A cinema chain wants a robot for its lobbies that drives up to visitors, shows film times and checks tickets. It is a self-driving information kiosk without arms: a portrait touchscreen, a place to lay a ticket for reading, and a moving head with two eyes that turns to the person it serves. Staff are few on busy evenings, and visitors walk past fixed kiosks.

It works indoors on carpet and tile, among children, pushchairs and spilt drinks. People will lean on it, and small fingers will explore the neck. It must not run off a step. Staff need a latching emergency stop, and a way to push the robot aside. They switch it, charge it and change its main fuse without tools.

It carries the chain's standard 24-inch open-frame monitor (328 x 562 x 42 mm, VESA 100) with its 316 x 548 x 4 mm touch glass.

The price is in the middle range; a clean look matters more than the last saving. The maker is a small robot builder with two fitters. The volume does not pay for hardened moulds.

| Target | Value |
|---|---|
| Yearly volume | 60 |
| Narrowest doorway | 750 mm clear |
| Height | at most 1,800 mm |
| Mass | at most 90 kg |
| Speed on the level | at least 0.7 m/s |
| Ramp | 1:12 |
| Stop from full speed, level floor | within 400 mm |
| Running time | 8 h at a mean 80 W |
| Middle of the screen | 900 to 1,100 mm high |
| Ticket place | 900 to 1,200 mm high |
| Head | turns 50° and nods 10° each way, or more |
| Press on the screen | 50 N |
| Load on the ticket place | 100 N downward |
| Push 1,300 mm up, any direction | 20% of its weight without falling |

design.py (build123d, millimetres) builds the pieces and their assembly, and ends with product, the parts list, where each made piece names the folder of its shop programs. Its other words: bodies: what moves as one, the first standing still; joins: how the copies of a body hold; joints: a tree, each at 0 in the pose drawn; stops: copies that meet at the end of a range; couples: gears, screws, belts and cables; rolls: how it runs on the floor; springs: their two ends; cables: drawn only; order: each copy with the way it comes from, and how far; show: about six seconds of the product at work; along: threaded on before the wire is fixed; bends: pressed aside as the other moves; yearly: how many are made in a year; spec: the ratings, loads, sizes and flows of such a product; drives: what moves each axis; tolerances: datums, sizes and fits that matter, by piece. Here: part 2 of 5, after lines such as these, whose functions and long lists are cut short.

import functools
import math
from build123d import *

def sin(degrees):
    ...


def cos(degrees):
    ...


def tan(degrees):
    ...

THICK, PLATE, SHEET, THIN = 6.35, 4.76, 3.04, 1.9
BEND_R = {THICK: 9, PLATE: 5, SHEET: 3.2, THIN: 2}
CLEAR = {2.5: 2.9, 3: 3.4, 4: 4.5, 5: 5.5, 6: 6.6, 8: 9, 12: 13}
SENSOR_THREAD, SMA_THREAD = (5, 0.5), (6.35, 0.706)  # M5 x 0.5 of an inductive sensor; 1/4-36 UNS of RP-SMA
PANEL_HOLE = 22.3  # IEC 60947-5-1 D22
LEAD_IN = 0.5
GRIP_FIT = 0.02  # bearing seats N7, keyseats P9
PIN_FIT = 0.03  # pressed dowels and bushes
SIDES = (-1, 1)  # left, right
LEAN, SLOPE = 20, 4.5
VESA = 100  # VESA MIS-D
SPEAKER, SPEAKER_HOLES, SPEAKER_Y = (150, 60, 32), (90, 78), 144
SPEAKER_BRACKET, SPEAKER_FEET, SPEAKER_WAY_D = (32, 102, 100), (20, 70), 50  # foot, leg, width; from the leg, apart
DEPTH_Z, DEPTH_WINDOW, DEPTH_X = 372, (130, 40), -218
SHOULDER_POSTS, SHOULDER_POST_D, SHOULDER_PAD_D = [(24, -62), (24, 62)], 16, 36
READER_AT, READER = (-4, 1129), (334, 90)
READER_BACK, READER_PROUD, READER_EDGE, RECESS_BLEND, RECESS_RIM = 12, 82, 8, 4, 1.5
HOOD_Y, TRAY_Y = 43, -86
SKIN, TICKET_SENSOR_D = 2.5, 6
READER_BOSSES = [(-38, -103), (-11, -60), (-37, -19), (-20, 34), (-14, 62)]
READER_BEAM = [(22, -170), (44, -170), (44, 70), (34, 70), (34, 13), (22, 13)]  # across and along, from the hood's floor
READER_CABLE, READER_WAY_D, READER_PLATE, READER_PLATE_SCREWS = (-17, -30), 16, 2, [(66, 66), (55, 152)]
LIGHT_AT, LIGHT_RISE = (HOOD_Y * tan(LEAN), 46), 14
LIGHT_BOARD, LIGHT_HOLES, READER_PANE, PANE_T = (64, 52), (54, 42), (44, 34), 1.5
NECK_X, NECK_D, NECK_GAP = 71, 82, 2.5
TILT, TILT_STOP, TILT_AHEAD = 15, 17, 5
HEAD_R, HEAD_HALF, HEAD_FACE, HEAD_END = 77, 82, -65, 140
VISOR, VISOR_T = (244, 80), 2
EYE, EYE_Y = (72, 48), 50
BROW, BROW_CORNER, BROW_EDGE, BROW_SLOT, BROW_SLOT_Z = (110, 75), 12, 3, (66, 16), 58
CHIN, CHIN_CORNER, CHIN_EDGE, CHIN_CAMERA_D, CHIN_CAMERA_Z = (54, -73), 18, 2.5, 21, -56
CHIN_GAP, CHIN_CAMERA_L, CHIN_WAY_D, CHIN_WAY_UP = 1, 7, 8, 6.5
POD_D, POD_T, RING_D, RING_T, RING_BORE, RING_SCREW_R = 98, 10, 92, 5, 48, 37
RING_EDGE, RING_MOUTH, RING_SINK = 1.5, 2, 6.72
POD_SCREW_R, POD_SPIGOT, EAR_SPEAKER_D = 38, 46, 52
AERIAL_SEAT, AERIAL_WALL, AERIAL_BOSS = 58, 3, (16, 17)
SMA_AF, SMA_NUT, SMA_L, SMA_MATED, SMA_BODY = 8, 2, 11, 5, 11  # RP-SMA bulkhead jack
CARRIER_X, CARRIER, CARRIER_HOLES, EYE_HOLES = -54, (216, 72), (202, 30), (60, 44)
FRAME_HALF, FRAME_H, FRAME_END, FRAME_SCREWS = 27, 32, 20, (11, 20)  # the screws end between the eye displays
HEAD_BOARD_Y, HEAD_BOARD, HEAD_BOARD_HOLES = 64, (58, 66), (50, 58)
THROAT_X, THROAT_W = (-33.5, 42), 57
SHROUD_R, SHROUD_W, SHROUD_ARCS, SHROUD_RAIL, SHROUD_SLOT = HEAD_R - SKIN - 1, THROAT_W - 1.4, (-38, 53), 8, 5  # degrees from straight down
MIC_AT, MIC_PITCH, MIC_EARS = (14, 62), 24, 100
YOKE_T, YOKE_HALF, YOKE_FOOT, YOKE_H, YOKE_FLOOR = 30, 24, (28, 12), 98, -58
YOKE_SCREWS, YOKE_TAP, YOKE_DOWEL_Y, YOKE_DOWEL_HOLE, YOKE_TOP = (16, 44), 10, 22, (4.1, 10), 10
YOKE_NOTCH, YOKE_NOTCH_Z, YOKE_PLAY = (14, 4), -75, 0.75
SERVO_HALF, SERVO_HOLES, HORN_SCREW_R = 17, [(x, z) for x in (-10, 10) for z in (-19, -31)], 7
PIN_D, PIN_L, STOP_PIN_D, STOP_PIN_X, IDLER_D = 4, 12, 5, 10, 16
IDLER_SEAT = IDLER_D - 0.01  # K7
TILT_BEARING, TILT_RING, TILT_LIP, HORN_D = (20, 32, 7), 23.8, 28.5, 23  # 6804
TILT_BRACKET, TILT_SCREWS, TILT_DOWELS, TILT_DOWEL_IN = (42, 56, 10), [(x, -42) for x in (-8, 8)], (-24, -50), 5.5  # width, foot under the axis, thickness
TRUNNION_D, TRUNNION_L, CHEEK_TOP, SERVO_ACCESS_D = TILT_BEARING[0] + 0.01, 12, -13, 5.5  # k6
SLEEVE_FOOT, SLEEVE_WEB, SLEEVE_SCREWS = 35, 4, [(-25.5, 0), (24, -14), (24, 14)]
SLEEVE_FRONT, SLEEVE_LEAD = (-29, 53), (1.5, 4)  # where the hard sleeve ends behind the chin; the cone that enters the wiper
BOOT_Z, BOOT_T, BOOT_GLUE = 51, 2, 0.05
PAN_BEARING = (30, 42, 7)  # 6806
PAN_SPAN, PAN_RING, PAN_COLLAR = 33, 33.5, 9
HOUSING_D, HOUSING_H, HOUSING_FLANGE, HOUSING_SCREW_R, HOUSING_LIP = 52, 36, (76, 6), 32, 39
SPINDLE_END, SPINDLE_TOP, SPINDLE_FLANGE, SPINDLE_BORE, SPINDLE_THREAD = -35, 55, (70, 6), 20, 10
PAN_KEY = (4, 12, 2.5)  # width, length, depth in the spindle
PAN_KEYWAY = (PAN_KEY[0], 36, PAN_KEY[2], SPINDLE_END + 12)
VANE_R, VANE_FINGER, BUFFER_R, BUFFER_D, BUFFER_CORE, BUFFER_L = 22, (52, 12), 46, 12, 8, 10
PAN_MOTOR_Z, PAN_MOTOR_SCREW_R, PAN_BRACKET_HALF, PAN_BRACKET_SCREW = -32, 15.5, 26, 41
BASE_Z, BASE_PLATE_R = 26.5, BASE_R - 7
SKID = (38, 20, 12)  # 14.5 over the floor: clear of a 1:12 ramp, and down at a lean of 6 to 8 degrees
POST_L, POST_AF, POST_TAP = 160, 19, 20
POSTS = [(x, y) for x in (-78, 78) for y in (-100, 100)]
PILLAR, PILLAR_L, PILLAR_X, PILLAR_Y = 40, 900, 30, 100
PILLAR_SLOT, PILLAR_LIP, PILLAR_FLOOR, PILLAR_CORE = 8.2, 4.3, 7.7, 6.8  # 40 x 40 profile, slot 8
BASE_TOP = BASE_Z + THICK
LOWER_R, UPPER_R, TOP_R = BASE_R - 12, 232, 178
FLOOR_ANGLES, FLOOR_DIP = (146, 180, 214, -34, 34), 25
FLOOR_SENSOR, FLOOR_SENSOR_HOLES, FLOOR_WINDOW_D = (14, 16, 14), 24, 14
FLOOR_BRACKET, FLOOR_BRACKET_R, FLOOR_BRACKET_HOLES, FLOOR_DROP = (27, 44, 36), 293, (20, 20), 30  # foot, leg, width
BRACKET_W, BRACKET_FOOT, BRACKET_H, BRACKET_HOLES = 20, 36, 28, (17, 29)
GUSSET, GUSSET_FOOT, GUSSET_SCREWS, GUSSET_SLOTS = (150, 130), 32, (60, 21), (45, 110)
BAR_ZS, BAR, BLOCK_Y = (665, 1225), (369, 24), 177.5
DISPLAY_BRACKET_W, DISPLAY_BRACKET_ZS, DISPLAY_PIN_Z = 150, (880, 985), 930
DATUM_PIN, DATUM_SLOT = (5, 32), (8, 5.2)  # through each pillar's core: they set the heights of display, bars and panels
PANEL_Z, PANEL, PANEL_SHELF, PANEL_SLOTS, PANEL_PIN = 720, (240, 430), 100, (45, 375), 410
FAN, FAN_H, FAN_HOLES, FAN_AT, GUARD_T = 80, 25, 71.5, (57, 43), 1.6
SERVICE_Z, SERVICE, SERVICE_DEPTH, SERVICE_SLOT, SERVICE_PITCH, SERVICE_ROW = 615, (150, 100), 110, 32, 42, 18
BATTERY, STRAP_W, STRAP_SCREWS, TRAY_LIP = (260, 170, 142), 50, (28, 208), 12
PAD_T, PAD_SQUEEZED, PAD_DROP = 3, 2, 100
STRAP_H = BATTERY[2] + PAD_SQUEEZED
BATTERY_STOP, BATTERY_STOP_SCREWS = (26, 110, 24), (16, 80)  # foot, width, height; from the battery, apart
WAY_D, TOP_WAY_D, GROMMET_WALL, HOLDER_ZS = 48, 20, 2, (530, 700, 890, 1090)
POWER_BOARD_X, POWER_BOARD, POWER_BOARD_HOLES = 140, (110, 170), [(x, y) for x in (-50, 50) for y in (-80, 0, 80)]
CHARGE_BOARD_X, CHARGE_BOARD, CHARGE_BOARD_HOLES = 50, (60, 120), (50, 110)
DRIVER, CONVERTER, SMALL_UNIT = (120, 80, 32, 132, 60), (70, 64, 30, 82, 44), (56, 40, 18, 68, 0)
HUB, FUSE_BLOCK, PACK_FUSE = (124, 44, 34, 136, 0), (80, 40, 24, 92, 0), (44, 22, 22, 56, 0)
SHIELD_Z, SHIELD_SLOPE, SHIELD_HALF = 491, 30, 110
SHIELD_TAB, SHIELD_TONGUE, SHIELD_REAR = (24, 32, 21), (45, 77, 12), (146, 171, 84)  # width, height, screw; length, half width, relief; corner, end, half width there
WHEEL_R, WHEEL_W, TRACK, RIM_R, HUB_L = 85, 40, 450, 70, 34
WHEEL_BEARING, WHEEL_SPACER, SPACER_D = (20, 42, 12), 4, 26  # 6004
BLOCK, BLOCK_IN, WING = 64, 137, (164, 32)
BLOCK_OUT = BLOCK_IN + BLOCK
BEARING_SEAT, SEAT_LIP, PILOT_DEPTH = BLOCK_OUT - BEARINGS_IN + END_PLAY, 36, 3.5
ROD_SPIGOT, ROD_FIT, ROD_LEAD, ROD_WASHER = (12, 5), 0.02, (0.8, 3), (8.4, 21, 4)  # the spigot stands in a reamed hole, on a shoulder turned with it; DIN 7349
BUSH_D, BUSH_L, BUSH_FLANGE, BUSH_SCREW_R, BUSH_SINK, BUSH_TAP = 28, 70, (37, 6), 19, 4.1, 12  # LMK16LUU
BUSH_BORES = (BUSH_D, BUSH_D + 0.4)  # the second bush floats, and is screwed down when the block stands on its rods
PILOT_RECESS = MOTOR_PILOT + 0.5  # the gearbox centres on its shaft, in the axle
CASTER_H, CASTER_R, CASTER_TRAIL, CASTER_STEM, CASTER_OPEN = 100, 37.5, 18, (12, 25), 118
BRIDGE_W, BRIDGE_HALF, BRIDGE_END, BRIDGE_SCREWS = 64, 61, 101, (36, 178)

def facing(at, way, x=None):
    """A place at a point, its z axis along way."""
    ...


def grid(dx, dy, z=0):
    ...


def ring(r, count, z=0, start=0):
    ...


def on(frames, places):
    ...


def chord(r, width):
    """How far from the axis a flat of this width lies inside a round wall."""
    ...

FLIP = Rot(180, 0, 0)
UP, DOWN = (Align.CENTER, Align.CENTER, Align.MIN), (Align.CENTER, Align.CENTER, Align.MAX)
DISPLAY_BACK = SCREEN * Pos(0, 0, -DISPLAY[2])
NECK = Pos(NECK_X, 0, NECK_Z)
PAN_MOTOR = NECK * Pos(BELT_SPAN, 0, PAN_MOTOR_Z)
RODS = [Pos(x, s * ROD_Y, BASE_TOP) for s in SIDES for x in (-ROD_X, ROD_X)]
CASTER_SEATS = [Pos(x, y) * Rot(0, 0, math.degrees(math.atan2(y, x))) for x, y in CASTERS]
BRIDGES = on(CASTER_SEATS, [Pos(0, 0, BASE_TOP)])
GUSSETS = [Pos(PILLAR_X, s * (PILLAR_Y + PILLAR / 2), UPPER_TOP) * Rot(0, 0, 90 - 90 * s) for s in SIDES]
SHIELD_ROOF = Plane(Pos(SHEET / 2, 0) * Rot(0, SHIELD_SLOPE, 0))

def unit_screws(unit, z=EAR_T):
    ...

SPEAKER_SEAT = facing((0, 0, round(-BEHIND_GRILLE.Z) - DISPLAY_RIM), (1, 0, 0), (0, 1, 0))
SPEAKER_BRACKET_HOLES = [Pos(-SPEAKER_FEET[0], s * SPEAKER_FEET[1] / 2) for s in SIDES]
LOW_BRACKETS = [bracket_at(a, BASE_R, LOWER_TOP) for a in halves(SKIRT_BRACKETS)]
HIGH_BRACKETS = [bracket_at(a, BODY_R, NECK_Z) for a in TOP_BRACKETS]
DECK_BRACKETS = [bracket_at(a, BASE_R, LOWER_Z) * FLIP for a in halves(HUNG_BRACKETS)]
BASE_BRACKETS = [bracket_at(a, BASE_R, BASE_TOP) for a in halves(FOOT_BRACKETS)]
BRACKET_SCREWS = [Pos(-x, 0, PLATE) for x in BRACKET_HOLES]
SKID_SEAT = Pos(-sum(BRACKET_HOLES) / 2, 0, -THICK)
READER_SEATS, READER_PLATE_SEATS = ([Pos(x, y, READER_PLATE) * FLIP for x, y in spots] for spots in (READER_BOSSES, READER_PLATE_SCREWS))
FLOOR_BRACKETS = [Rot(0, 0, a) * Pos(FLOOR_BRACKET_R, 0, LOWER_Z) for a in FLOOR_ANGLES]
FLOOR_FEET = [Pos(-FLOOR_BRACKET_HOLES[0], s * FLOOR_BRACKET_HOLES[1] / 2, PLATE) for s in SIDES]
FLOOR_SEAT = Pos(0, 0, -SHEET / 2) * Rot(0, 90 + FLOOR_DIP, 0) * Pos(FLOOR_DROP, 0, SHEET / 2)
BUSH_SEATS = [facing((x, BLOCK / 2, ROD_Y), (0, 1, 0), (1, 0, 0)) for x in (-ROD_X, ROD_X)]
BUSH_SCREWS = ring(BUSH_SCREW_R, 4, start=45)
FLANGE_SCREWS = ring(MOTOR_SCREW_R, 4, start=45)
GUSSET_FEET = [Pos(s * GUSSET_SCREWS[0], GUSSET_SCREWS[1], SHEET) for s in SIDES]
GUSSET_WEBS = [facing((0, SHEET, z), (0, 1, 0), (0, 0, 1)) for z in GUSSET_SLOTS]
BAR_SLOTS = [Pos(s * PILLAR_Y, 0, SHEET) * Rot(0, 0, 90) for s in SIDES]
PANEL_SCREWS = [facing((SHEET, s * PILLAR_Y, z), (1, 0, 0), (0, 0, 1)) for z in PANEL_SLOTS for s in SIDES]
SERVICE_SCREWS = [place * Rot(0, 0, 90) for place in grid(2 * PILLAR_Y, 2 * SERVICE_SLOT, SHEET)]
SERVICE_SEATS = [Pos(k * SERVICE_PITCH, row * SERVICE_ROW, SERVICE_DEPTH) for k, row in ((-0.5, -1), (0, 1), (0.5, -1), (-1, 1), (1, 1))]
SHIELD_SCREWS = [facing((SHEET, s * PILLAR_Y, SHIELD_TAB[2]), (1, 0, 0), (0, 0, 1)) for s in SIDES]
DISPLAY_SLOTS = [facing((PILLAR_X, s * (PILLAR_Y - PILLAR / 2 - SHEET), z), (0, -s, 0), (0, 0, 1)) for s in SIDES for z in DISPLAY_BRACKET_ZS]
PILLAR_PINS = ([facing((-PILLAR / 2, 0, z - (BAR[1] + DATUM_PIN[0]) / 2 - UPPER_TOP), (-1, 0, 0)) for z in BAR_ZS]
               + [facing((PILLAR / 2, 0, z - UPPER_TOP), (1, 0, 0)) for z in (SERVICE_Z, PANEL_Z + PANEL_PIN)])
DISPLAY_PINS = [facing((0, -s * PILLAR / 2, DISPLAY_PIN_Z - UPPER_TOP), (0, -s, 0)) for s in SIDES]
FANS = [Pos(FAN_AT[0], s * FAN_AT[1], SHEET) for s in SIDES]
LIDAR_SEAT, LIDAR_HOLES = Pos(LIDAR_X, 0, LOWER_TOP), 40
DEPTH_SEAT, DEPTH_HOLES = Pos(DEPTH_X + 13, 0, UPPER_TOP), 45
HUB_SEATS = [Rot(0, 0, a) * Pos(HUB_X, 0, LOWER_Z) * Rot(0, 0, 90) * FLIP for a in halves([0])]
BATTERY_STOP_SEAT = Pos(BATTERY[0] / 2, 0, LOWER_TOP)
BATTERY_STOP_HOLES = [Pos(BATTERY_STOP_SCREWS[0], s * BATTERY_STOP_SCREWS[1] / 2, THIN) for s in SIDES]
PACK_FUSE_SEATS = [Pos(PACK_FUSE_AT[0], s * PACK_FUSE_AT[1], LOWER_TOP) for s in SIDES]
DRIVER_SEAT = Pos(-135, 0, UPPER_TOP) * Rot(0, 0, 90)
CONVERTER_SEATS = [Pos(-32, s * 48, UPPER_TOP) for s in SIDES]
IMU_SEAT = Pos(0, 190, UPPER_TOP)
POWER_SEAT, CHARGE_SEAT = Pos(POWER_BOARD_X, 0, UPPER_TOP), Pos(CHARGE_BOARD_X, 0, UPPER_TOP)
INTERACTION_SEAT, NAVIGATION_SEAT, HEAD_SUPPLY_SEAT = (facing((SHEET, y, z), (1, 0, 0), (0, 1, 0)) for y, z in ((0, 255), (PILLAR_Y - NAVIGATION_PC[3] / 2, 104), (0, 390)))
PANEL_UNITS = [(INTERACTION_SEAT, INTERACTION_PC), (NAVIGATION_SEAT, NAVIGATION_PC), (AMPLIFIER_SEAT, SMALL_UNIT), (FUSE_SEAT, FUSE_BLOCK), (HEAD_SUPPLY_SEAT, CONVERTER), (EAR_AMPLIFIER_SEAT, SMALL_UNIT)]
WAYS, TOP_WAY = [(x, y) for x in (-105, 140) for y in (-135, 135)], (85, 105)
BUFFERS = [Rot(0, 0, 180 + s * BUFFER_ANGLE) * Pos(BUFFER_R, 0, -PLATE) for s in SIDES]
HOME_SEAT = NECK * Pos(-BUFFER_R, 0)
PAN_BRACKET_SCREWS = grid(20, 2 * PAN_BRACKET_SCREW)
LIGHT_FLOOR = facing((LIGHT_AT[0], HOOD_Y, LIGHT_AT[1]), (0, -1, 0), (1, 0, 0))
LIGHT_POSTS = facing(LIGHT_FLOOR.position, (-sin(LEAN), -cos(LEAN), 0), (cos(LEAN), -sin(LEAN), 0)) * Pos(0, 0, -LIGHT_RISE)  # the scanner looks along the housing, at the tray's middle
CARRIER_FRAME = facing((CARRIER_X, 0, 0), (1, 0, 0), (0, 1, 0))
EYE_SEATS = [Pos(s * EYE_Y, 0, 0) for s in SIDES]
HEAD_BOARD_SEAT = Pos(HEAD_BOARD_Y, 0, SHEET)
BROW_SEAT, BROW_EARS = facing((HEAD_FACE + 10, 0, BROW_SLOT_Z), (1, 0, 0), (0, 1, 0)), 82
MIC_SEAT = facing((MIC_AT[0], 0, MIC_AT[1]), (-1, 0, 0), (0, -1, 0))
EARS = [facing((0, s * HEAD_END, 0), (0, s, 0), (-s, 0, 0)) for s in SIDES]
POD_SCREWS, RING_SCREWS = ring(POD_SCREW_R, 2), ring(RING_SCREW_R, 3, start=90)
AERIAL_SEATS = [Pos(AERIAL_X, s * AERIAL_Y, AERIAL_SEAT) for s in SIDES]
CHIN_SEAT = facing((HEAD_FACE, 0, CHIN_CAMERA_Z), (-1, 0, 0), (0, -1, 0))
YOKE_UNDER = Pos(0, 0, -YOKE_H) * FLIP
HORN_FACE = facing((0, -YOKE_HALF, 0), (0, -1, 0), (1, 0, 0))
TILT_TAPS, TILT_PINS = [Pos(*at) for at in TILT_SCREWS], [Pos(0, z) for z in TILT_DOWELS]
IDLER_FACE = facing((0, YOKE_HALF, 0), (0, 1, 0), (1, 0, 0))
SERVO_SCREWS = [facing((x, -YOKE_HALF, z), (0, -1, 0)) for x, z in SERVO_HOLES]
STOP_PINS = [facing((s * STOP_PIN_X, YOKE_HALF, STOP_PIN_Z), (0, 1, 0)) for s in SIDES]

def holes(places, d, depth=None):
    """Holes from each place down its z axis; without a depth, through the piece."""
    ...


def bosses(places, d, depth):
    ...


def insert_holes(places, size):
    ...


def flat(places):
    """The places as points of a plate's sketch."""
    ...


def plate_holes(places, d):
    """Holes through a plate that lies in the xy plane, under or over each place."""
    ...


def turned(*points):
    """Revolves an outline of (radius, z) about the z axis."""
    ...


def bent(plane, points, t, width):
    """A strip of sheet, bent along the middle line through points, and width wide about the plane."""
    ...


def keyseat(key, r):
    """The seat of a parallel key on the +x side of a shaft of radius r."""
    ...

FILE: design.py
# ================================================================ code reader
def reader_recess(inset):
    with BuildSketch(Plane.YZ) as recess:
        with Locations(((HOOD_Y + TRAY_Y) / 2, READER_BACK - inset)):
            RectangleRounded(HOOD_Y - TRAY_Y + 2 * inset, READER_PROUD, RECESS_BLEND + inset, align=(Align.CENTER, Align.MIN))
    extrude(recess.sketch, READER[0] / 2, both=True, mode=Mode.SUBTRACT)


@functools.cache
def reader_form(inset):
    """The reader's outer body, inset from its skin; z is out from the flank."""
    with BuildPart() as form:
        with BuildSketch():
            SlotOverall(READER[0] - 2 * inset, READER[1] - 2 * inset, rotation=90 - LEAN)
        extrude(amount=READER_PROUD - inset)
        fillet(form.edges().group_by(Axis.Z)[-1], READER_EDGE - inset)
        reader_recess(inset)
        if not inset:
            fillet(form.edges(Select.NEW), RECESS_RIM)
    return form.part


def reader_beams():
    """Two solid bars behind the recess tie hood and tray to the screws; the leads run between them."""
    with BuildPart() as beams:
        with BuildSketch(Plane(Pos(LIGHT_AT[0], HOOD_Y, READER_PLATE) * Rot(0, 0, -LEAN))):
            Polygon(*READER_BEAM, align=None)
            mirror(about=Plane.YZ)
        extrude(amount=READER_BACK - READER_PLATE)
        add(reader_form(0), mode=Mode.INTERSECT)
    return beams.part


def make_reader_housing():
    """Hood, lit recess and ticket tray in one."""
    light_seats = on([LIGHT_POSTS * FLIP], grid(*LIGHT_HOLES))
    with BuildPart() as housing:
        add(reader_form(0))
        add(reader_form(SKIN), mode=Mode.SUBTRACT)
        split(bisect_by=Plane.XY.offset(READER_PLATE))
        add(reader_beams())
        for (x, y), seat in zip(READER_BOSSES, READER_SEATS):
            bosses([seat], 10, (READER_PROUD if y < TRAY_Y else READER_BACK) - READER_PLATE - 0.5)
        bosses(READER_PLATE_SEATS, 9, 12)
        bosses(light_seats, 10, 2 * LIGHT_RISE)
        reader_recess(0)
        insert_holes(READER_SEATS, 4)
        insert_holes(READER_PLATE_SEATS, 3)
        holes([Pos(0, 0, READER_BACK)], TICKET_SENSOR_D + 0.3, SKIN)
        with BuildSketch(Plane(LIGHT_FLOOR)):
            RectangleRounded(READER_PANE[0] + 0.6, READER_PANE[1] + 0.6, 3)
        extrude(amount=-PANE_T, mode=Mode.SUBTRACT)
        with BuildSketch(Plane(LIGHT_FLOOR)):
            RectangleRounded(READER_PANE[0] - 5, READER_PANE[1] - 5, 3)
        extrude(amount=-SKIN, mode=Mode.SUBTRACT)
        holes(light_seats, CLEAR[3], SKIN)
        holes(on(light_seats, [Pos(0, 0, -SKIN)]), 6.5, 2 * LIGHT_RISE)
    return housing.part


def make_reader_back():
    with BuildPart() as back:
        with BuildSketch():
            SlotOverall(*READER, rotation=90 - LEAN)
        extrude(amount=READER_PLATE)
        plate_holes(READER_SEATS, CLEAR[4])
        plate_holes(READER_PLATE_SEATS, CLEAR[3])
        holes([Pos(*READER_CABLE)], READER_WAY_D)
    return back.part


def make_reader_window():
    with BuildPart() as pane:
        with BuildSketch():
            RectangleRounded(*READER_PANE, 3)
        extrude(amount=PANE_T)
    return pane.part


# ================================================================ head
@functools.cache
def head_form(inset):
    """The capsule with its flat face, flat ends and camera brow, inset from its skin."""
    with BuildPart() as form:
        with BuildSketch():
            SlotCenterToCenter(2 * HEAD_HALF, 2 * (HEAD_R - inset), rotation=90)
            Rectangle(HEAD_R, 2 * (HEAD_END - inset), align=(Align.MIN, Align.CENTER), mode=Mode.INTERSECT)
        revolve(axis=Axis.Y)
        split(bisect_by=Plane.YZ.offset(HEAD_FACE + inset + VISOR_T * bool(inset)))
        add(brow_form(inset))
    return form.part


def brow_form(inset):
    with BuildPart() as brow:
        with BuildSketch(Plane.YZ.offset(HEAD_FACE + inset)) as front:
            with Locations((0, BROW[1] - inset)):
                Rectangle(BROW[0] - 2 * inset, BROW[1] - VISOR[1] / 2 + (-2 * inset if inset else 5), align=(Align.CENTER, Align.MAX))
            fillet(front.vertices().group_by(Axis.Y)[-1], BROW_CORNER - inset)
        extrude(amount=-HEAD_FACE - 10)
        if not inset:
            fillet(brow.faces().sort_by(Axis.X)[0].edges().sort_by(Axis.Z)[1:], BROW_EDGE)
    return brow.part


def ear_seats(side):
    """The pod screws that go into the front (-1) or the rear (1) shell."""
    return [p for p in on(EARS, POD_SCREWS) if p.position.X * side > 0]


def head_openings():
    holes(EARS, POD_SPIGOT, 2 * SKIN)
    with BuildSketch(Plane.XY.offset(-HEAD_R)) as throat:
        with Locations((sum(THROAT_X) / 2, 0)):
            RectangleRounded(THROAT_X[1] - THROAT_X[0], THROAT_W, 0.5)
    extrude(throat.sketch, 25, mode=Mode.SUBTRACT)


def make_head_front():
    carrier_seats = on([CARRIER_FRAME], grid(*CARRIER_HOLES))
    brow_seats = on([BROW_SEAT], grid(BROW_EARS, 0))
    with BuildPart() as shell:
        add(head_form(0))
        add(chin_form())
        add(head_form(SKIN), mode=Mode.SUBTRACT)
        split(bisect_by=Plane.YZ, keep=Keep.BOTTOM)
        bosses(carrier_seats + brow_seats, 9, 8)
        bosses(ear_seats(-1), 9, 10)
        insert_holes(carrier_seats + brow_seats + ear_seats(-1), 3)
        with BuildSketch(Plane.YZ.offset(HEAD_FACE)):
            SlotOverall(VISOR[0] + 0.4, VISOR[1] + 0.4)
        extrude(amount=VISOR_T, mode=Mode.SUBTRACT)
        with BuildSketch(Plane.YZ.offset(HEAD_FACE)):
            with Locations(*flat(EYE_SEATS)):
                RectangleRounded(EYE[0] + 12, EYE[1] + 12, 1)
            with Locations((0, BROW_SLOT_Z)):
                SlotOverall(BROW_SLOT[0] + 0.6, BROW_SLOT[1] + 0.6)
        extrude(amount=6, mode=Mode.SUBTRACT)
        holes([CHIN_SEAT], CHIN_CAMERA_D + 0.3, CHIN_CAMERA_L)
        holes([CHIN_SEAT * Pos(0, CHIN_WAY_UP)], CHIN_WAY_D, 22)
        head_openings()
    return shell.part


def chin_form():
    """Rounded all round; its back lies along the neck's boot at the deepest nod."""
    behind = Rot(0, TILT, 0) * facing((TILT_AHEAD - NECK_D / 2 - CHIN_GAP, 0, 0), (-1, 0, 0))
    with BuildPart() as chin:
        with BuildSketch(Plane.YZ.offset(HEAD_FACE)) as front:
            Polygon((-CHIN[0] / 2, -35), (-CHIN[0] / 2 + 4, CHIN[1]), (CHIN[0] / 2 - 4, CHIN[1]), (CHIN[0] / 2, -35), align=None)
            fillet(front.vertices().group_by(Axis.Y)[0], CHIN_CORNER)
        extrude(amount=22)
        split(bisect_by=Plane(behind))
        ends = chin.faces().filter_by(lambda face: abs(face.normal_at().X) > 0.9)
        fillet(ends.edges().filter_by(lambda edge: edge.center().Z < -36), CHIN_EDGE)
    return chin.part


def make_head_rear():
    mic_seats = on([MIC_SEAT], grid(MIC_EARS, 0))
    with BuildPart() as shell:
        add(head_form(0))
        add(head_form(SKIN), mode=Mode.SUBTRACT)
        split(bisect_by=Plane.YZ)
        add(head_tongue())
        bosses(AERIAL_SEATS, *AERIAL_BOSS)
        holes(on(AERIAL_SEATS, [Pos(0, 0, 10)]), AERIAL_BOSS[0], 10)
        holes(AERIAL_SEATS, 6.5, AERIAL_WALL)  # RP-SMA bulkhead
        with BuildSketch(Plane.XY.offset(AERIAL_SEAT - AERIAL_WALL)):  # holds the jack's hexagon
            with Locations(*flat(AERIAL_SEATS)):
                RegularPolygon(SMA_AF / 2 + 0.15, 6, major_radius=False)
        extrude(amount=AERIAL_WALL - AERIAL_BOSS[1] - 1, mode=Mode.SUBTRACT)
        bosses(mic_seats, 9, 24)
        bosses(ear_seats(1), 9, 10)
        insert_holes(mic_seats + ear_seats(1), 3)
        holes([Pos(MIC_AT[0] - 3, (k - 1.5) * MIC_PITCH, HEAD_R) for k in range(4)], 2, 8)
        head_openings()
    return shell.part


def head_tongue():
    """The lip of the rear shell that enters the front one along crown and throat."""
    with BuildPart() as tongue:
        for gap, start, length in ((-0.5, 0, 4), (0.3, -3, 3)):
            with BuildSketch(Plane.XZ):
                Circle(HEAD_R - SKIN - gap)
                Circle(HEAD_R - SKIN - 2, mode=Mode.SUBTRACT)
                with Locations((start + length / 2, 0)):
                    Rectangle(length, 2 * HEAD_R, mode=Mode.INTERSECT)
            extrude(amount=HEAD_HALF - 2, both=True)
    return tongue.part


def make_visor():
    with BuildPart() as visor:
        with BuildSketch():
            SlotOverall(*VISOR)
            with Locations(*EYE_SEATS):
                RectangleRounded(EYE[0] + 0.8, EYE[1] + 0.8, 1, mode=Mode.SUBTRACT)
        extrude(amount=VISOR_T)
    return visor.part


def make_ear_pod():
    with BuildPart() as pod:
        Cylinder(POD_D / 2, POD_T, align=UP)
        fillet(pod.edges().sort_by(Axis.Z)[-1], 2)
        Cylinder(POD_SPIGOT / 2 - 0.3, SKIN, align=DOWN)
        holes([Pos(0, 0, POD_T)], EAR_SPEAKER_D + 0.5, 3)
        holes([Location()], POD_SPIGOT - 5)
        with Locations(*on([Pos(0, 0, POD_T)], POD_SCREWS)):
            CounterBoreHole(CLEAR[3] / 2, 3.25, 4)
        insert_holes(on([Pos(0, 0, POD_T)], RING_SCREWS), 3)
    return pod.part


def make_ear_ring():
    with BuildPart() as ear:
        turned((RING_BORE / 2, 0), (RING_D / 2, 0), (RING_D / 2, RING_T - RING_EDGE), (RING_D / 2 - RING_EDGE, RING_T), (RING_BORE / 2 + RING_MOUTH, RING_T), (RING_BORE / 2, RING_T - RING_MOUTH))
        with Locations(*on([Pos(0, 0, RING_T)], RING_SCREWS)):
            CounterSinkHole(CLEAR[3] / 2, RING_SINK / 2, counter_sink_angle=90)
    return ear.part


def neck_shroud():
    """An arc about the tilt axis, just inside the head's skin: it shuts the throat to fingers at every nod."""
    front, rear = SHROUD_ARCS
    yoke = (YOKE_T + 2 * YOKE_PLAY, 2 * (YOKE_HALF + YOKE_PLAY))
    rail = chord(SHROUD_R, yoke[0] + 2 * SKIN)
    with BuildPart() as shroud:
        with BuildSketch(Plane.XZ):
            Circle(SHROUD_R)
            Circle(SHROUD_R - SKIN, mode=Mode.SUBTRACT)
            Polygon((0, 0), *[(2 * HEAD_R * sin(a), -2 * HEAD_R * cos(a)) for a in (front, 0, rear)], align=None, mode=Mode.INTERSECT)
            with Locations((0, -rail)):
                Rectangle(yoke[0] + 2 * SKIN, SHROUD_RAIL, align=(Align.CENTER, Align.MIN))
            with Locations((yoke[0] / 2, -YOKE_H)):
                Rectangle(SKIN, YOKE_H - rail, align=Align.MIN)
        extrude(amount=SHROUD_W / 2, both=True)
        with Locations((0, 0, -YOKE_H)):
            Box(*yoke, YOKE_H, align=UP, mode=Mode.SUBTRACT)
        with Locations((THROAT_X[0] + 5, 0, -YOKE_H)):  # for the chin camera's lead
            Box(HEAD_R, SHROUD_SLOT, YOKE_H, align=(Align.MAX, Align.CENTER, Align.MIN), mode=Mode.SUBTRACT)
        holes([Pos(x + TILT_AHEAD, y) for x, y in SLEEVE_SCREWS], 6.5, SHROUD_R)
    return shroud.part


@functools.cache
def neck_form(d):
    """A column from the boot's foot up to the saddle, which follows the head as it nods."""
    with BuildPart() as form:
        with Locations((0, 0, BOOT_Z)):
            Cylinder(d / 2, 60, align=UP)
        with Locations(Pos(-TILT_AHEAD, 0, SPINDLE_TOP + YOKE_H) * Rot(90, 0, 0)):
            Cylinder(HEAD_R + NECK_GAP, NECK_D + 2, mode=Mode.SUBTRACT)
    return form.part


def make_neck_boot():
    """The neck's soft skin. Nothing hard lies behind its front, so it gives way to a finger that the chin meets."""
    with BuildPart() as boot:
        add(neck_form(NECK_D))
        add(neck_form(NECK_D - 2 * BOOT_T), mode=Mode.SUBTRACT)
    return boot.part


def make_neck_sleeve():
    """It turns with the spindle and carries the boot; its skirt runs in the wiper."""
    r, bore = NECK_D / 2, NECK_D - 2 * (BOOT_T + SKIN)
    with BuildPart() as sleeve:
        turned((0, SLEEVE_FOOT), (r - SLEEVE_LEAD[0], SLEEVE_FOOT), (r, SLEEVE_FOOT + SLEEVE_LEAD[1]), (r, BOOT_Z), (0, BOOT_Z))
        add(neck_form(NECK_D - 2 * (BOOT_T + BOOT_GLUE)))
        holes([Pos(0, 0, SPINDLE_TOP), Pos(0, 0, SPINDLE_TOP + SLEEVE_WEB) * FLIP], bore, SPINDLE_TOP)
        with Locations((SLEEVE_FRONT[0], 0, SLEEVE_FRONT[1])):
            Box(NECK_D, NECK_D, YOKE_H, align=(Align.MAX, Align.CENTER, Align.MIN), mode=Mode.SUBTRACT)
        add(Pos(-TILT_AHEAD, 0, SPINDLE_TOP + YOKE_H) * neck_shroud())
        with BuildSketch(Plane.XY.offset(SPINDLE_TOP)):
            with Locations((-TILT_AHEAD, 0)):
                Rectangle(YOKE_T + 2 * YOKE_PLAY, 2 * (YOKE_FOOT[0] + YOKE_PLAY))
            with Locations(*SLEEVE_SCREWS):
                Circle(CLEAR[3] / 2)
        extrude(amount=SLEEVE_WEB, mode=Mode.SUBTRACT)
    return sleeve.part


# ================================================================ neck and head mechanism
def make_eye_carrier():
    with BuildPart() as carrier:
        with BuildSketch():
            RectangleRounded(*CARRIER, 16)
            with Locations(*flat(EYE_SEATS)):
                RectangleRounded(26, 22, 5, mode=Mode.SUBTRACT)
        extrude(amount=SHEET)
        holes(grid(*CARRIER_HOLES) + on(EYE_SEATS, grid(*EYE_HOLES)), CLEAR[3])
        holes(grid(*FRAME_SCREWS) + on([HEAD_BOARD_SEAT], grid(*HEAD_BOARD_HOLES)), 3)
    return carrier.part


def make_head_frame():
    """A U that straddles the yoke: one leg on the trunnion, the other on the idler bearing."""
    web, left, right = CARRIER_X + 1.5 * SHEET, -YOKE_HALF - TRUNNION_L - SHEET / 2, FRAME_HALF + SHEET / 2
    with BuildPart() as frame:
        bent(Plane.XY, [(FRAME_END, left), (web, left), (web, right), (FRAME_END, right)], SHEET, FRAME_H)
        holes(on([CARRIER_FRAME * Pos(0, 0, 2 * SHEET)], grid(*FRAME_SCREWS)), CLEAR[3], SHEET)
        holes(on([HORN_FACE], ring(HORN_SCREW_R, 4, TRUNNION_L + SHEET)), CLEAR[2.5], SHEET)
        holes([IDLER_FACE * Pos(0, 0, 10)], IDLER_SEAT, 10)
    return frame.part


def yoke_outline():
    """A foot, a short cheek for the servo and a long one for the idler."""
    foot, waist, servo = -YOKE_H, YOKE_FOOT[1] - YOKE_H, SERVO_HALF
    with BuildSketch() as outline:
        Polygon((-YOKE_FOOT[0], foot), (YOKE_FOOT[0], foot), (YOKE_FOOT[0], waist), (YOKE_HALF, waist + 4), (YOKE_HALF, YOKE_TOP), (servo + 0.5, YOKE_TOP), (servo + 0.5, YOKE_FLOOR),
                (-servo, YOKE_FLOOR), (-servo, CHEEK_TOP), (-YOKE_HALF, CHEEK_TOP), (-YOKE_HALF, waist + 4), (-YOKE_FOOT[0], waist), align=None)
        fillet(outline.vertices().filter_by(lambda v: abs(v.Y - YOKE_FLOOR) < 0.1 or abs(v.Y - waist - 4) < 0.1), 7)
    return outline.sketch


def make_yoke():
    """Its origin lies on the tilt axis."""
    servo = SERVO_HALF
    with BuildPart() as yoke:
        extrude(Plane.YZ * yoke_outline(), YOKE_T / 2, both=True)
        holes(on([YOKE_UNDER], grid(*YOKE_SCREWS)), 4, YOKE_TAP)
        holes(on([YOKE_UNDER], grid(0, 2 * YOKE_DOWEL_Y)), *YOKE_DOWEL_HOLE)
        with Locations((TILT_AHEAD - SPINDLE_BORE / 2, 0, -YOKE_H)):  # the leads, plugs and all, are laid in from behind
            Box(YOKE_T, SPINDLE_BORE, YOKE_H + YOKE_FLOOR + 1, align=(Align.MIN, Align.CENTER, Align.MIN), mode=Mode.SUBTRACT)
        with Locations((YOKE_NOTCH[1] - YOKE_T / 2, 0, YOKE_NOTCH_Z)):  # room for the throat's front edge
            Box(YOKE_T, 2 * YOKE_FOOT[0], YOKE_NOTCH[0], align=(Align.MAX, Align.CENTER, Align.CENTER), mode=Mode.SUBTRACT)
        holes(SERVO_SCREWS, CLEAR[2.5], YOKE_HALF - servo)
        holes(STOP_PINS, STOP_PIN_D - PIN_FIT, YOKE_HALF - servo)
        holes([IDLER_FACE], 6, YOKE_HALF - servo)
        holes(on([HORN_FACE], TILT_TAPS), 4, YOKE_HALF - servo)
        holes(on([HORN_FACE], TILT_PINS), PIN_D - PIN_FIT, YOKE_HALF - servo)
    return yoke.part


def tilt_bracket_outline():
    width, foot, _ = TILT_BRACKET
    with BuildSketch() as outline:
        Rectangle(width, foot, align=(Align.CENTER, Align.MAX))
        fillet(outline.vertices().group_by(Axis.Y)[0], 6)
        Circle(width / 2)
    return outline.sketch


def make_tilt_bracket():
    """Holds the bearing that takes the head's weight and thrust off the servo; the yoke's cheek, on z = 0, shuts the bearing in."""
    with BuildPart() as bracket:
        extrude(tilt_bracket_outline(), TILT_BRACKET[2])
        holes([Location()], TILT_LIP)
        holes([FLIP], TILT_BEARING[1] - GRIP_FIT, TILT_BEARING[2])
        chamfer(bracket.faces().sort_by(Axis.Z)[0].inner_wires().edges(), LEAD_IN)
        holes(TILT_TAPS, CLEAR[4])
        holes(TILT_PINS, YOKE_DOWEL_HOLE[0])
        holes([Pos(*at) for at in SERVO_HOLES], SERVO_ACCESS_D)
    return bracket.part


def make_trunnion():
    """Runs in the tilt bearing, between the servo's horn, on z = 0, and the head frame."""
    r, flange, seat = TRUNNION_D / 2, HORN_D / 2, TILT_BEARING[2]
    with BuildPart() as trunnion:
        turned((0, 0), (r - LEAD_IN, 0), (r, LEAD_IN), (r, seat), (flange, seat), (flange, TRUNNION_L), (0, TRUNNION_L))
        holes(ring(HORN_SCREW_R, 4), CLEAR[2.5])
    return trunnion.part


def make_neck_housing():
    r, (flange, thick), bore = HOUSING_D / 2, HOUSING_FLANGE, (PAN_BEARING[1] - GRIP_FIT) / 2
    with BuildPart() as housing:
        turned((bore + LEAD_IN, 0), (flange / 2, 0), (flange / 2, thick), (r, thick), (r, HOUSING_H - 1), (r - 1, HOUSING_H), (HOUSING_LIP / 2, HOUSING_H),
               (HOUSING_LIP / 2, PAN_SPAN + 0.1), (bore, PAN_SPAN + 0.1), (bore, LEAD_IN))
        holes(ring(HOUSING_SCREW_R, 4, thick, 45), 4, thick)
    return housing.part


def make_spindle():
    r, (flange, thick), bore = PAN_BEARING[0] / 2, SPINDLE_FLANGE, SPINDLE_BORE / 2
    with BuildPart() as spindle:
        turned((bore, SPINDLE_END + LEAD_IN), (bore + LEAD_IN, SPINDLE_END), (r - 1, SPINDLE_END), (r, SPINDLE_END + 1), (r, PAN_SPAN), (PAN_RING / 2, PAN_SPAN), (PAN_RING / 2, SPINDLE_TOP - thick),
               (flange / 2, SPINDLE_TOP - thick), (flange / 2, SPINDLE_TOP), (bore + LEAD_IN, SPINDLE_TOP), (bore, SPINDLE_TOP - LEAD_IN))
        keyseat(PAN_KEYWAY, r)
        top = Pos(-TILT_AHEAD, 0, SPINDLE_TOP)
        holes(on([top], grid(*YOKE_SCREWS)), CLEAR[4], thick)
        holes(on([top], grid(0, 2 * YOKE_DOWEL_Y)), PIN_D - PIN_FIT, thick)
        holes([Pos(x, y, SPINDLE_TOP) for x, y in SLEEVE_SCREWS], 3, thick)
    return spindle.part


def tube(bore, d, length):
    with BuildPart() as part:
        Cylinder(d / 2, length, align=UP)
        Hole(bore / 2)
    return part.part


def make_bearing_spacer():
    return tube(PAN_BEARING[0] + 0.2, PAN_RING, PAN_SPAN - 2 * PAN_BEARING[2])


def make_spindle_collar():
    return tube(PAN_BEARING[0] + 0.2, PAN_RING, PAN_COLLAR)


def make_stop_vane():
    """Its finger meets the buffers and trips the home sensor; its tab lies in the spindle's keyway."""
    r = PAN_BEARING[0] / 2
    with BuildPart() as vane:
        with BuildSketch():
            Circle(VANE_R)
            Rectangle(*VANE_FINGER, align=(Align.MAX, Align.CENTER))
            Circle(r + 0.15, mode=Mode.SUBTRACT)
            with Locations((r - PAN_KEY[2] + 0.3, 0)):
                Rectangle(4, PAN_KEY[0] - 0.3, align=(Align.MIN, Align.CENTER))
        extrude(amount=SHEET)
    return vane.part


def make_pan_motor_bracket():
    """A hat with slotted feet, which set the belt's tension; z = 0 is the motor's face."""
    leg, foot, end = PAN_BRACKET_HALF, -PAN_MOTOR_Z - PLATE - THIN / 2, PAN_BRACKET_SCREW + 8
    with BuildPart() as bracket:
        bent(Plane.YZ, [(-end, foot), (-leg, foot), (-leg, THIN / 2), (leg, THIN / 2), (leg, foot), (end, foot)], THIN, 42)
        holes([Location()], 12.3)
        holes(ring(PAN_MOTOR_SCREW_R, 4, start=45), CLEAR[3])
        with BuildSketch():
            with Locations(*PAN_BRACKET_SCREWS):
                SlotCenterToCenter(5, CLEAR[4])
        extrude(amount=-PAN_MOTOR_Z, mode=Mode.SUBTRACT)
    return bracket.part


# ================================================================ frame
def make_base_plate():
    with BuildPart() as plate:
        with BuildSketch() as outline:
            Circle(BASE_PLATE_R)
            with Locations(*on(CASTER_SEATS, [Pos(CASTER_OPEN / 2, 0)])):
                SlotCenterToCenter(CASTER_OPEN, CASTER_OPEN, mode=Mode.SUBTRACT)
            with Locations(*flat(grid(0, TRACK + 2 * WHEEL_W))):  # open to the rim, so that a wheel slides off its axle
                RectangleRounded(2 * WHEEL_R - 6, 3 * WHEEL_W + 8, 6, mode=Mode.SUBTRACT)
            fillet(outline.vertices().filter_by(lambda v: math.hypot(v.X, v.Y) > BASE_PLATE_R - 0.1 and abs(v.Y) > 1), 5)
        extrude(amount=THICK)
        holes([Pos(x, y) for x, y in POSTS], CLEAR[8])
        plate_holes(RODS, ROD_SPIGOT[0])
        holes(on(BRIDGES, grid(*BRIDGE_SCREWS)), 6)
        plate_holes(on(BASE_BRACKETS, BRACKET_SCREWS), CLEAR[4])
    return plate.part


def make_skid():
    """Under the rim of the base plate, on z = 0: it ends a lean, and is the nut of the bracket over it."""
    with BuildPart() as skid:
        Box(*SKID, align=DOWN)
        plate_holes(on([SKID_SEAT.inverse()], BRACKET_SCREWS), 4)
    return skid.part


def make_lower_deck():
    with BuildPart() as deck:
        with BuildSketch():
            Circle(LOWER_R)
            RectangleRounded(110, 120, 20, mode=Mode.SUBTRACT)
            with Locations(*WAYS):
                Circle(WAY_D / 2, mode=Mode.SUBTRACT)
            with Locations(*flat(grid(0, 370))):
                RectangleRounded(100, 100, 25, mode=Mode.SUBTRACT)
        extrude(amount=PLATE)
        holes([Pos(x, y) for x, y in POSTS], CLEAR[8])
        plate_holes(grid(*STRAP_SCREWS) + on([BATTERY_STOP_SEAT], BATTERY_STOP_HOLES) + on(LOW_BRACKETS + DECK_BRACKETS, BRACKET_SCREWS), 4)
        plate_holes(on(FLOOR_BRACKETS, FLOOR_FEET), CLEAR[4])
        plate_holes(on(HUB_SEATS, unit_screws(HUB)) + on(PACK_FUSE_SEATS, unit_screws(PACK_FUSE)), 3)
        holes(on([LIDAR_SEAT], grid(LIDAR_HOLES, LIDAR_HOLES)), CLEAR[3])
    return deck.part


def make_upper_deck():
    with BuildPart() as deck:
        with BuildSketch():
            Circle(UPPER_R)
            with Locations((DEPTH_X + 1, 0)):
                Rectangle(50, 2 * UPPER_R, align=(Align.MAX, Align.CENTER), mode=Mode.SUBTRACT)
            with Locations(*WAYS):
                Circle(WAY_D / 2, mode=Mode.SUBTRACT)
        extrude(amount=PLATE)
        holes([Pos(x, y) for x, y in POSTS] + [Pos(PILLAR_X, s * PILLAR_Y) for s in SIDES], CLEAR[8])
        holes(on(GUSSETS, GUSSET_FEET), CLEAR[6])
        holes(on([DRIVER_SEAT], unit_screws(DRIVER)) + on(CONVERTER_SEATS, unit_screws(CONVERTER)) + on([IMU_SEAT], unit_screws(SMALL_UNIT)), 3)
        holes([POWER_SEAT * Pos(x, y) for x, y in POWER_BOARD_HOLES] + on([CHARGE_SEAT], grid(*CHARGE_BOARD_HOLES)), 3)
        holes(on([DEPTH_SEAT], grid(0, DEPTH_HOLES)), CLEAR[3])
    return deck.part

def make_top_plate():
    with BuildPart() as plate:
        with BuildSketch() as outline:
            Circle(TOP_R)
            with Locations((PILLAR_X - PILLAR / 2 - 2, 0)):
                Rectangle(TOP_R, 2 * PILLAR_Y + PILLAR + 50, align=(Align.MIN, Align.CENTER), mode=Mode.INTERSECT)
            fillet(outline.vertices(), 10)
            with Locations(TOP_WAY):
                Circle(TOP_WAY_D / 2, mode=Mode.SUBTRACT)
        extrude(amount=PLATE)
        plate_holes([NECK], HOUSING_LIP)
        holes([Pos(PILLAR_X, s * PILLAR_Y) for s in SIDES], CLEAR[8])
        plate_holes(on([NECK], ring(HOUSING_SCREW_R, 4, start=45)) + [Pos(x, y) for x, y in SHOULDER_POSTS], CLEAR[4])
        plate_holes(on([NECK], BUFFERS) + on([PAN_MOTOR], PAN_BRACKET_SCREWS) + on(HIGH_BRACKETS, BRACKET_SCREWS), 4)
        plate_holes([HOME_SEAT], SENSOR_THREAD[0])
    return plate.part


def make_post():
    with BuildPart() as post:
        with BuildSketch():
            RegularPolygon(POST_AF / 2, 6, major_radius=False)
        extrude(amount=POST_L)
        holes([Pos(0, 0, POST_L), FLIP], 8, POST_TAP)
    return post.part


def pillar_section():
    half, neck = PILLAR / 2, PILLAR_SLOT / 2
    slot = [(half + 1, -neck), (half - PILLAR_LIP, -neck), (half - PILLAR_LIP, -10), (13, -10), (PILLAR_FLOOR, -4.5)]
    with BuildSketch() as section:
        Rectangle(PILLAR, PILLAR)
        chamfer(section.vertices(), 1.5)
        with PolarLocations(0, 4):
            Polygon(*slot, *[(x, -y) for x, y in slot[::-1]], align=None, mode=Mode.SUBTRACT)
        with GridLocations(30, 30, 2, 2):
            Rectangle(5.6, 5.6, mode=Mode.SUBTRACT)
        Circle(PILLAR_CORE / 2, mode=Mode.SUBTRACT)
    return section.sketch


def make_pillar():
    with BuildPart() as pillar:
        extrude(pillar_section(), PILLAR_L)
        holes([Pos(0, 0, PILLAR_L), FLIP], 8, POST_TAP)
        holes(PILLAR_PINS + DISPLAY_PINS[:1], DATUM_PIN[0] - PIN_FIT, PILLAR)
    return pillar.part


def make_gusset():
    length, height = GUSSET
    with BuildPart() as gusset:
        bent(Plane.YZ, [(GUSSET_FOOT, SHEET / 2), (SHEET / 2, SHEET / 2), (SHEET / 2, height)], SHEET, length)
        with BuildSketch(Plane.XZ):
            Polygon((-length / 2, 0), (length / 2, 0), (length / 2, 20), (PILLAR / 2, height), (-PILLAR / 2, height), (-length / 2, 20), align=None)
        extrude(amount=-GUSSET_FOOT, mode=Mode.INTERSECT)
        holes(GUSSET_FEET + GUSSET_WEBS, CLEAR[6], SHEET)
    return gusset.part


def make_shell_bracket():
    """Its upright, on x = 0, takes a shell's screw."""
    with BuildPart() as bracket:
        bent(Plane.XZ, [(-BRACKET_FOOT, PLATE / 2), (-PLATE / 2, PLATE / 2), (-PLATE / 2, BRACKET_H)], PLATE, BRACKET_W)
        holes(BRACKET_SCREWS, CLEAR[4], PLATE)
        holes([facing((0, 0, BRACKET_HOLES[0]), (1, 0, 0))], 4, PLATE)
    return bracket.part


def make_floor_bracket():
    """It hangs under the lower deck; its leg leans in, so that the sensor on it looks out and down."""
    foot, leg, width = FLOOR_BRACKET
    with BuildPart() as bracket:
        bent(Plane.XZ, [(-foot, -SHEET / 2), (0, -SHEET / 2), (-leg * sin(FLOOR_DIP), -SHEET / 2 - leg * cos(FLOOR_DIP))], SHEET, width)
        holes(FLOOR_FEET, 4, PLATE + SHEET)
        holes(on([FLOOR_SEAT], grid(0, FLOOR_SENSOR_HOLES)), 3, SHEET)
    return bracket.part


def make_shell_bar():
    with BuildPart() as bar:
        with BuildSketch():
            RectangleRounded(*BAR, 3)
        extrude(amount=SHEET)
        holes(BAR_SLOTS, CLEAR[6])
        holes(grid(2 * BLOCK_Y, 0), CLEAR[4])
    return bar.part


def display_bracket(side):
    """From a pillar's inner face to the display's back, in the frame of that back."""
    web = -side * (PILLAR_Y - PILLAR / 2 - SHEET / 2)
    local = DISPLAY_BACK.inverse()
    with BuildPart() as bracket:
        bent(Plane.XZ, [(web, -230), (web, -SHEET / 2), (-side * (VESA / 2 - 12), -SHEET / 2)], SHEET, DISPLAY_BRACKET_W)
        split(bisect_by=Plane(local * facing((PILLAR_X + PILLAR / 2 - 2, 0, 0), (-1, 0, 0))))
        holes(grid(VESA, VESA), CLEAR[4], SHEET)
        holes([local * slot for slot in DISPLAY_SLOTS if slot.position.Y * side > 0], CLEAR[6], SHEET)
        holes([facing((web - SHEET, 0, -70), (-1, 0, 0))], 70, 2 * SHEET)
        with BuildSketch(Plane(local * facing((PILLAR_X + PILLAR / 2, side * (PILLAR_Y - PILLAR / 2 - SHEET / 2), DISPLAY_PIN_Z), (0, 1, 0), (1, 0, 0)))):
            SlotCenterToCenter(PILLAR, DATUM_SLOT[1])
        extrude(amount=SHEET, both=True, mode=Mode.SUBTRACT)
    return bracket.part


def make_left_display_bracket():
    return display_bracket(-1)


def make_right_display_bracket():
    with BuildPart() as bracket:
        add(mirror(display_bracket(-1), Plane.YZ, mode=Mode.PRIVATE))
    return bracket.part


def make_speaker_bracket():
    """Its foot lies on the display's back; its leg, on x = 0, holds a speaker behind the grille, clear of the shell."""
    foot, leg, width = SPEAKER_BRACKET
    with BuildPart() as bracket:
        bent(Plane.XZ, [(-foot, SHEET / 2), (-SHEET / 2, SHEET / 2), (-SHEET / 2, leg)], SHEET, width)
        holes(SPEAKER_BRACKET_HOLES, CLEAR[4])
        holes(on([SPEAKER_SEAT], grid(*SPEAKER_HOLES)), 3, SHEET)
        holes([SPEAKER_SEAT], SPEAKER_WAY_D, SHEET)
    return bracket.part


def make_drip_shield():
    """A roof over the power and charge boards, which sheds behind them. Its two tabs, on x = 0, hold it on the pillars."""
    (tab, height, _), (tongue, inner, relief), (corner, end, rear) = SHIELD_TAB, SHIELD_TONGUE, SHIELD_REAR
    half = [(-tongue, inner), (relief, inner), (relief, SHIELD_HALF), (corner, SHIELD_HALF), (end, rear)]
    r, turn = BEND_R[SHEET] + SHEET / 2, 90 - SHIELD_SLOPE
    with BuildPart() as shield:
        with BuildSketch(Plane.XZ):
            with BuildLine():
                leg = Line((SHEET / 2, height), (SHEET / 2, r * tan(turn / 2)))
                bend = JernArc(leg @ 1, leg % 1, r, turn)
                PolarLine(bend @ 1, relief, -SHIELD_SLOPE)
            trace(line_width=SHEET)
        extrude(amount=SHIELD_HALF, both=True)
        Box(2 * height, 2 * (SHIELD_HALF - tab), 2 * height, mode=Mode.SUBTRACT)
        with BuildSketch(SHIELD_ROOF) as roof:
            Polygon(*[(x, -y) for x, y in half], *half[::-1], align=None)
            fillet(roof.vertices().filter_by(lambda v: abs(v.X - relief) > 1), 5)
        extrude(amount=SHEET / 2, both=True)
        holes(SHIELD_SCREWS, CLEAR[6], SHEET)
    return shield.part


def make_board_panel():
    """Carries the computers; its shelf carries the fans."""
    width, height = PANEL
    with BuildPart() as panel:
        bent(Plane.XZ, [(PANEL_SHELF, SHEET / 2), (SHEET / 2, SHEET / 2), (SHEET / 2, height)], SHEET, width)
        chamfer(panel.edges().filter_by(Axis.Z).group_by(Axis.X)[-1], 28)
        holes(FANS, FAN - 5, SHEET)
        holes(on(FANS, grid(FAN_HOLES, FAN_HOLES)), 3, SHEET)
        holes(PANEL_SCREWS, CLEAR[6], SHEET)
        for seat, unit in PANEL_UNITS:
            holes(on([seat], unit_screws(unit, 0)), 3, SHEET)
        holes([INTERACTION_SEAT], 110, SHEET)
        with BuildSketch(Plane.YZ):
            with Locations(*[(s * PILLAR_Y, PANEL_PIN) for s in SIDES]):
                SlotOverall(*DATUM_SLOT)
        extrude(amount=SHEET, mode=Mode.SUBTRACT)
    return panel.part


def make_service_panel():
    leg, top, end = SERVICE[0] / 2 + SHEET / 2, SERVICE_DEPTH - SHEET / 2, PILLAR_Y + PILLAR / 2 - 4
    with BuildPart() as panel:
        bent(Plane.XZ, [(-end, SHEET / 2), (-leg, SHEET / 2), (-leg, top), (leg, top), (leg, SHEET / 2), (end, SHEET / 2)], SHEET, SERVICE[1])
        holes(SERVICE_SCREWS, CLEAR[6])
        holes(SERVICE_SEATS, PANEL_HOLE)
        with BuildSketch():
            with Locations(*grid(2 * PILLAR_Y, 0)):
                SlotOverall(*DATUM_SLOT)
        extrude(amount=SHEET, mode=Mode.SUBTRACT)
    return panel.part


def make_battery_tray():
    """The battery slides in from behind, up to its lip."""
    end = BATTERY[0] / 2 + BEND_R[THIN] + THIN / 2
    with BuildPart() as tray:
        bent(Plane.XZ, [(-end, TRAY_LIP), (-end, THIN / 2), (BATTERY[0] / 2 - 4, THIN / 2)], THIN, BATTERY[1])
        with BuildSketch():
            RectangleRounded(STRAP_W, STRAP_SCREWS[1] + 22, 4)
        extrude(amount=THIN)
        holes(grid(*STRAP_SCREWS), CLEAR[4])
        holes(grid(130, 0), 90)
    return tray.part


def make_battery_stop():
    """Its upright, on x = 0, shuts the battery in."""
    foot, width, height = BATTERY_STOP
    with BuildPart() as stop:
        bent(Plane.XZ, [(foot, THIN / 2), (THIN / 2, THIN / 2), (THIN / 2, height)], THIN, width)
        with BuildSketch():
            with Locations(*flat(BATTERY_STOP_HOLES)):
                SlotCenterToCenter(4, CLEAR[4])
        extrude(amount=THIN, mode=Mode.SUBTRACT)
    return stop.part


def make_battery_strap():
    leg, top, end = BATTERY[1] / 2 + PAD_SQUEEZED + THIN / 2, STRAP_H + THIN / 2, STRAP_SCREWS[1] / 2 + 11
    with BuildPart() as strap:
        bent(Plane.YZ, [(-end, THIN / 2), (-leg, THIN / 2), (-leg, top), (leg, top), (leg, THIN / 2), (end, THIN / 2)], THIN, STRAP_W)
        holes(grid(*STRAP_SCREWS), CLEAR[4])
    return strap.part


# ================================================================ running gear
def make_caster_bridge():
    """A hat over one caster; x points to the rim."""
    leg, top = BRIDGE_HALF + THICK / 2, CASTER_H - BASE_TOP + THICK / 2
    with BuildPart() as bridge:
        bent(Plane.YZ, [(-BRIDGE_END, THICK / 2), (-leg, THICK / 2), (-leg, top), (leg, top), (leg, THICK / 2), (BRIDGE_END, THICK / 2)], THICK, BRIDGE_W)
        holes(grid(*BRIDGE_SCREWS), CLEAR[6])
        holes([Location()], CLEAR[CASTER_STEM[0]])
    return bridge.part


def block_outline():
    """The box round the axle, and a wing for each linear bush."""
    with BuildSketch() as outline:
        RectangleRounded(BLOCK, BLOCK, 6)
        with Locations((0, BLOCK / 2)):
            RectangleRounded(*WING, 2, align=(Align.CENTER, Align.MAX))
        fillet(outline.vertices().filter_by(lambda v: abs(abs(v.X) - BLOCK / 2) < 0.1 and abs(v.Y - BLOCK / 2 + WING[1]) < 0.1), 8.5)
    return outline.sketch


def make_drive_block():
    """z runs along the axle, from the middle of the robot; y is up."""
    motor_face, wheel_face = Pos(0, 0, BLOCK_IN) * FLIP, Pos(0, 0, BLOCK_OUT)
    with BuildPart() as block:
        extrude(Pos(0, 0, BLOCK_IN) * block_outline(), BLOCK)
        holes([wheel_face], SEAT_LIP)
        holes([wheel_face], WHEEL_BEARING[1], BEARING_SEAT)
        for seat, bore in zip(BUSH_SEATS, BUSH_BORES):
            holes([seat], bore, BLOCK)
        chamfer([wire.edge() for axis in (Axis.Z, Axis.Y) for wire in block.faces().sort_by(axis)[-1].inner_wires()], LEAD_IN)
        holes([motor_face], PILOT_RECESS, PILOT_DEPTH)
        holes(on([wheel_face], FLANGE_SCREWS), CLEAR[5])
        holes(on(BUSH_SEATS, BUSH_SCREWS), 4, BUSH_TAP)
    return block.part


def make_bearing_retainer():
    with BuildPart() as retainer:
        with BuildSketch():
            RectangleRounded(BLOCK, BLOCK, 6)
        extrude(amount=SHEET)
        holes([Location()], WHEEL_BEARING[1] - 6)
        holes(FLANGE_SCREWS, CLEAR[5])
    return retainer.part
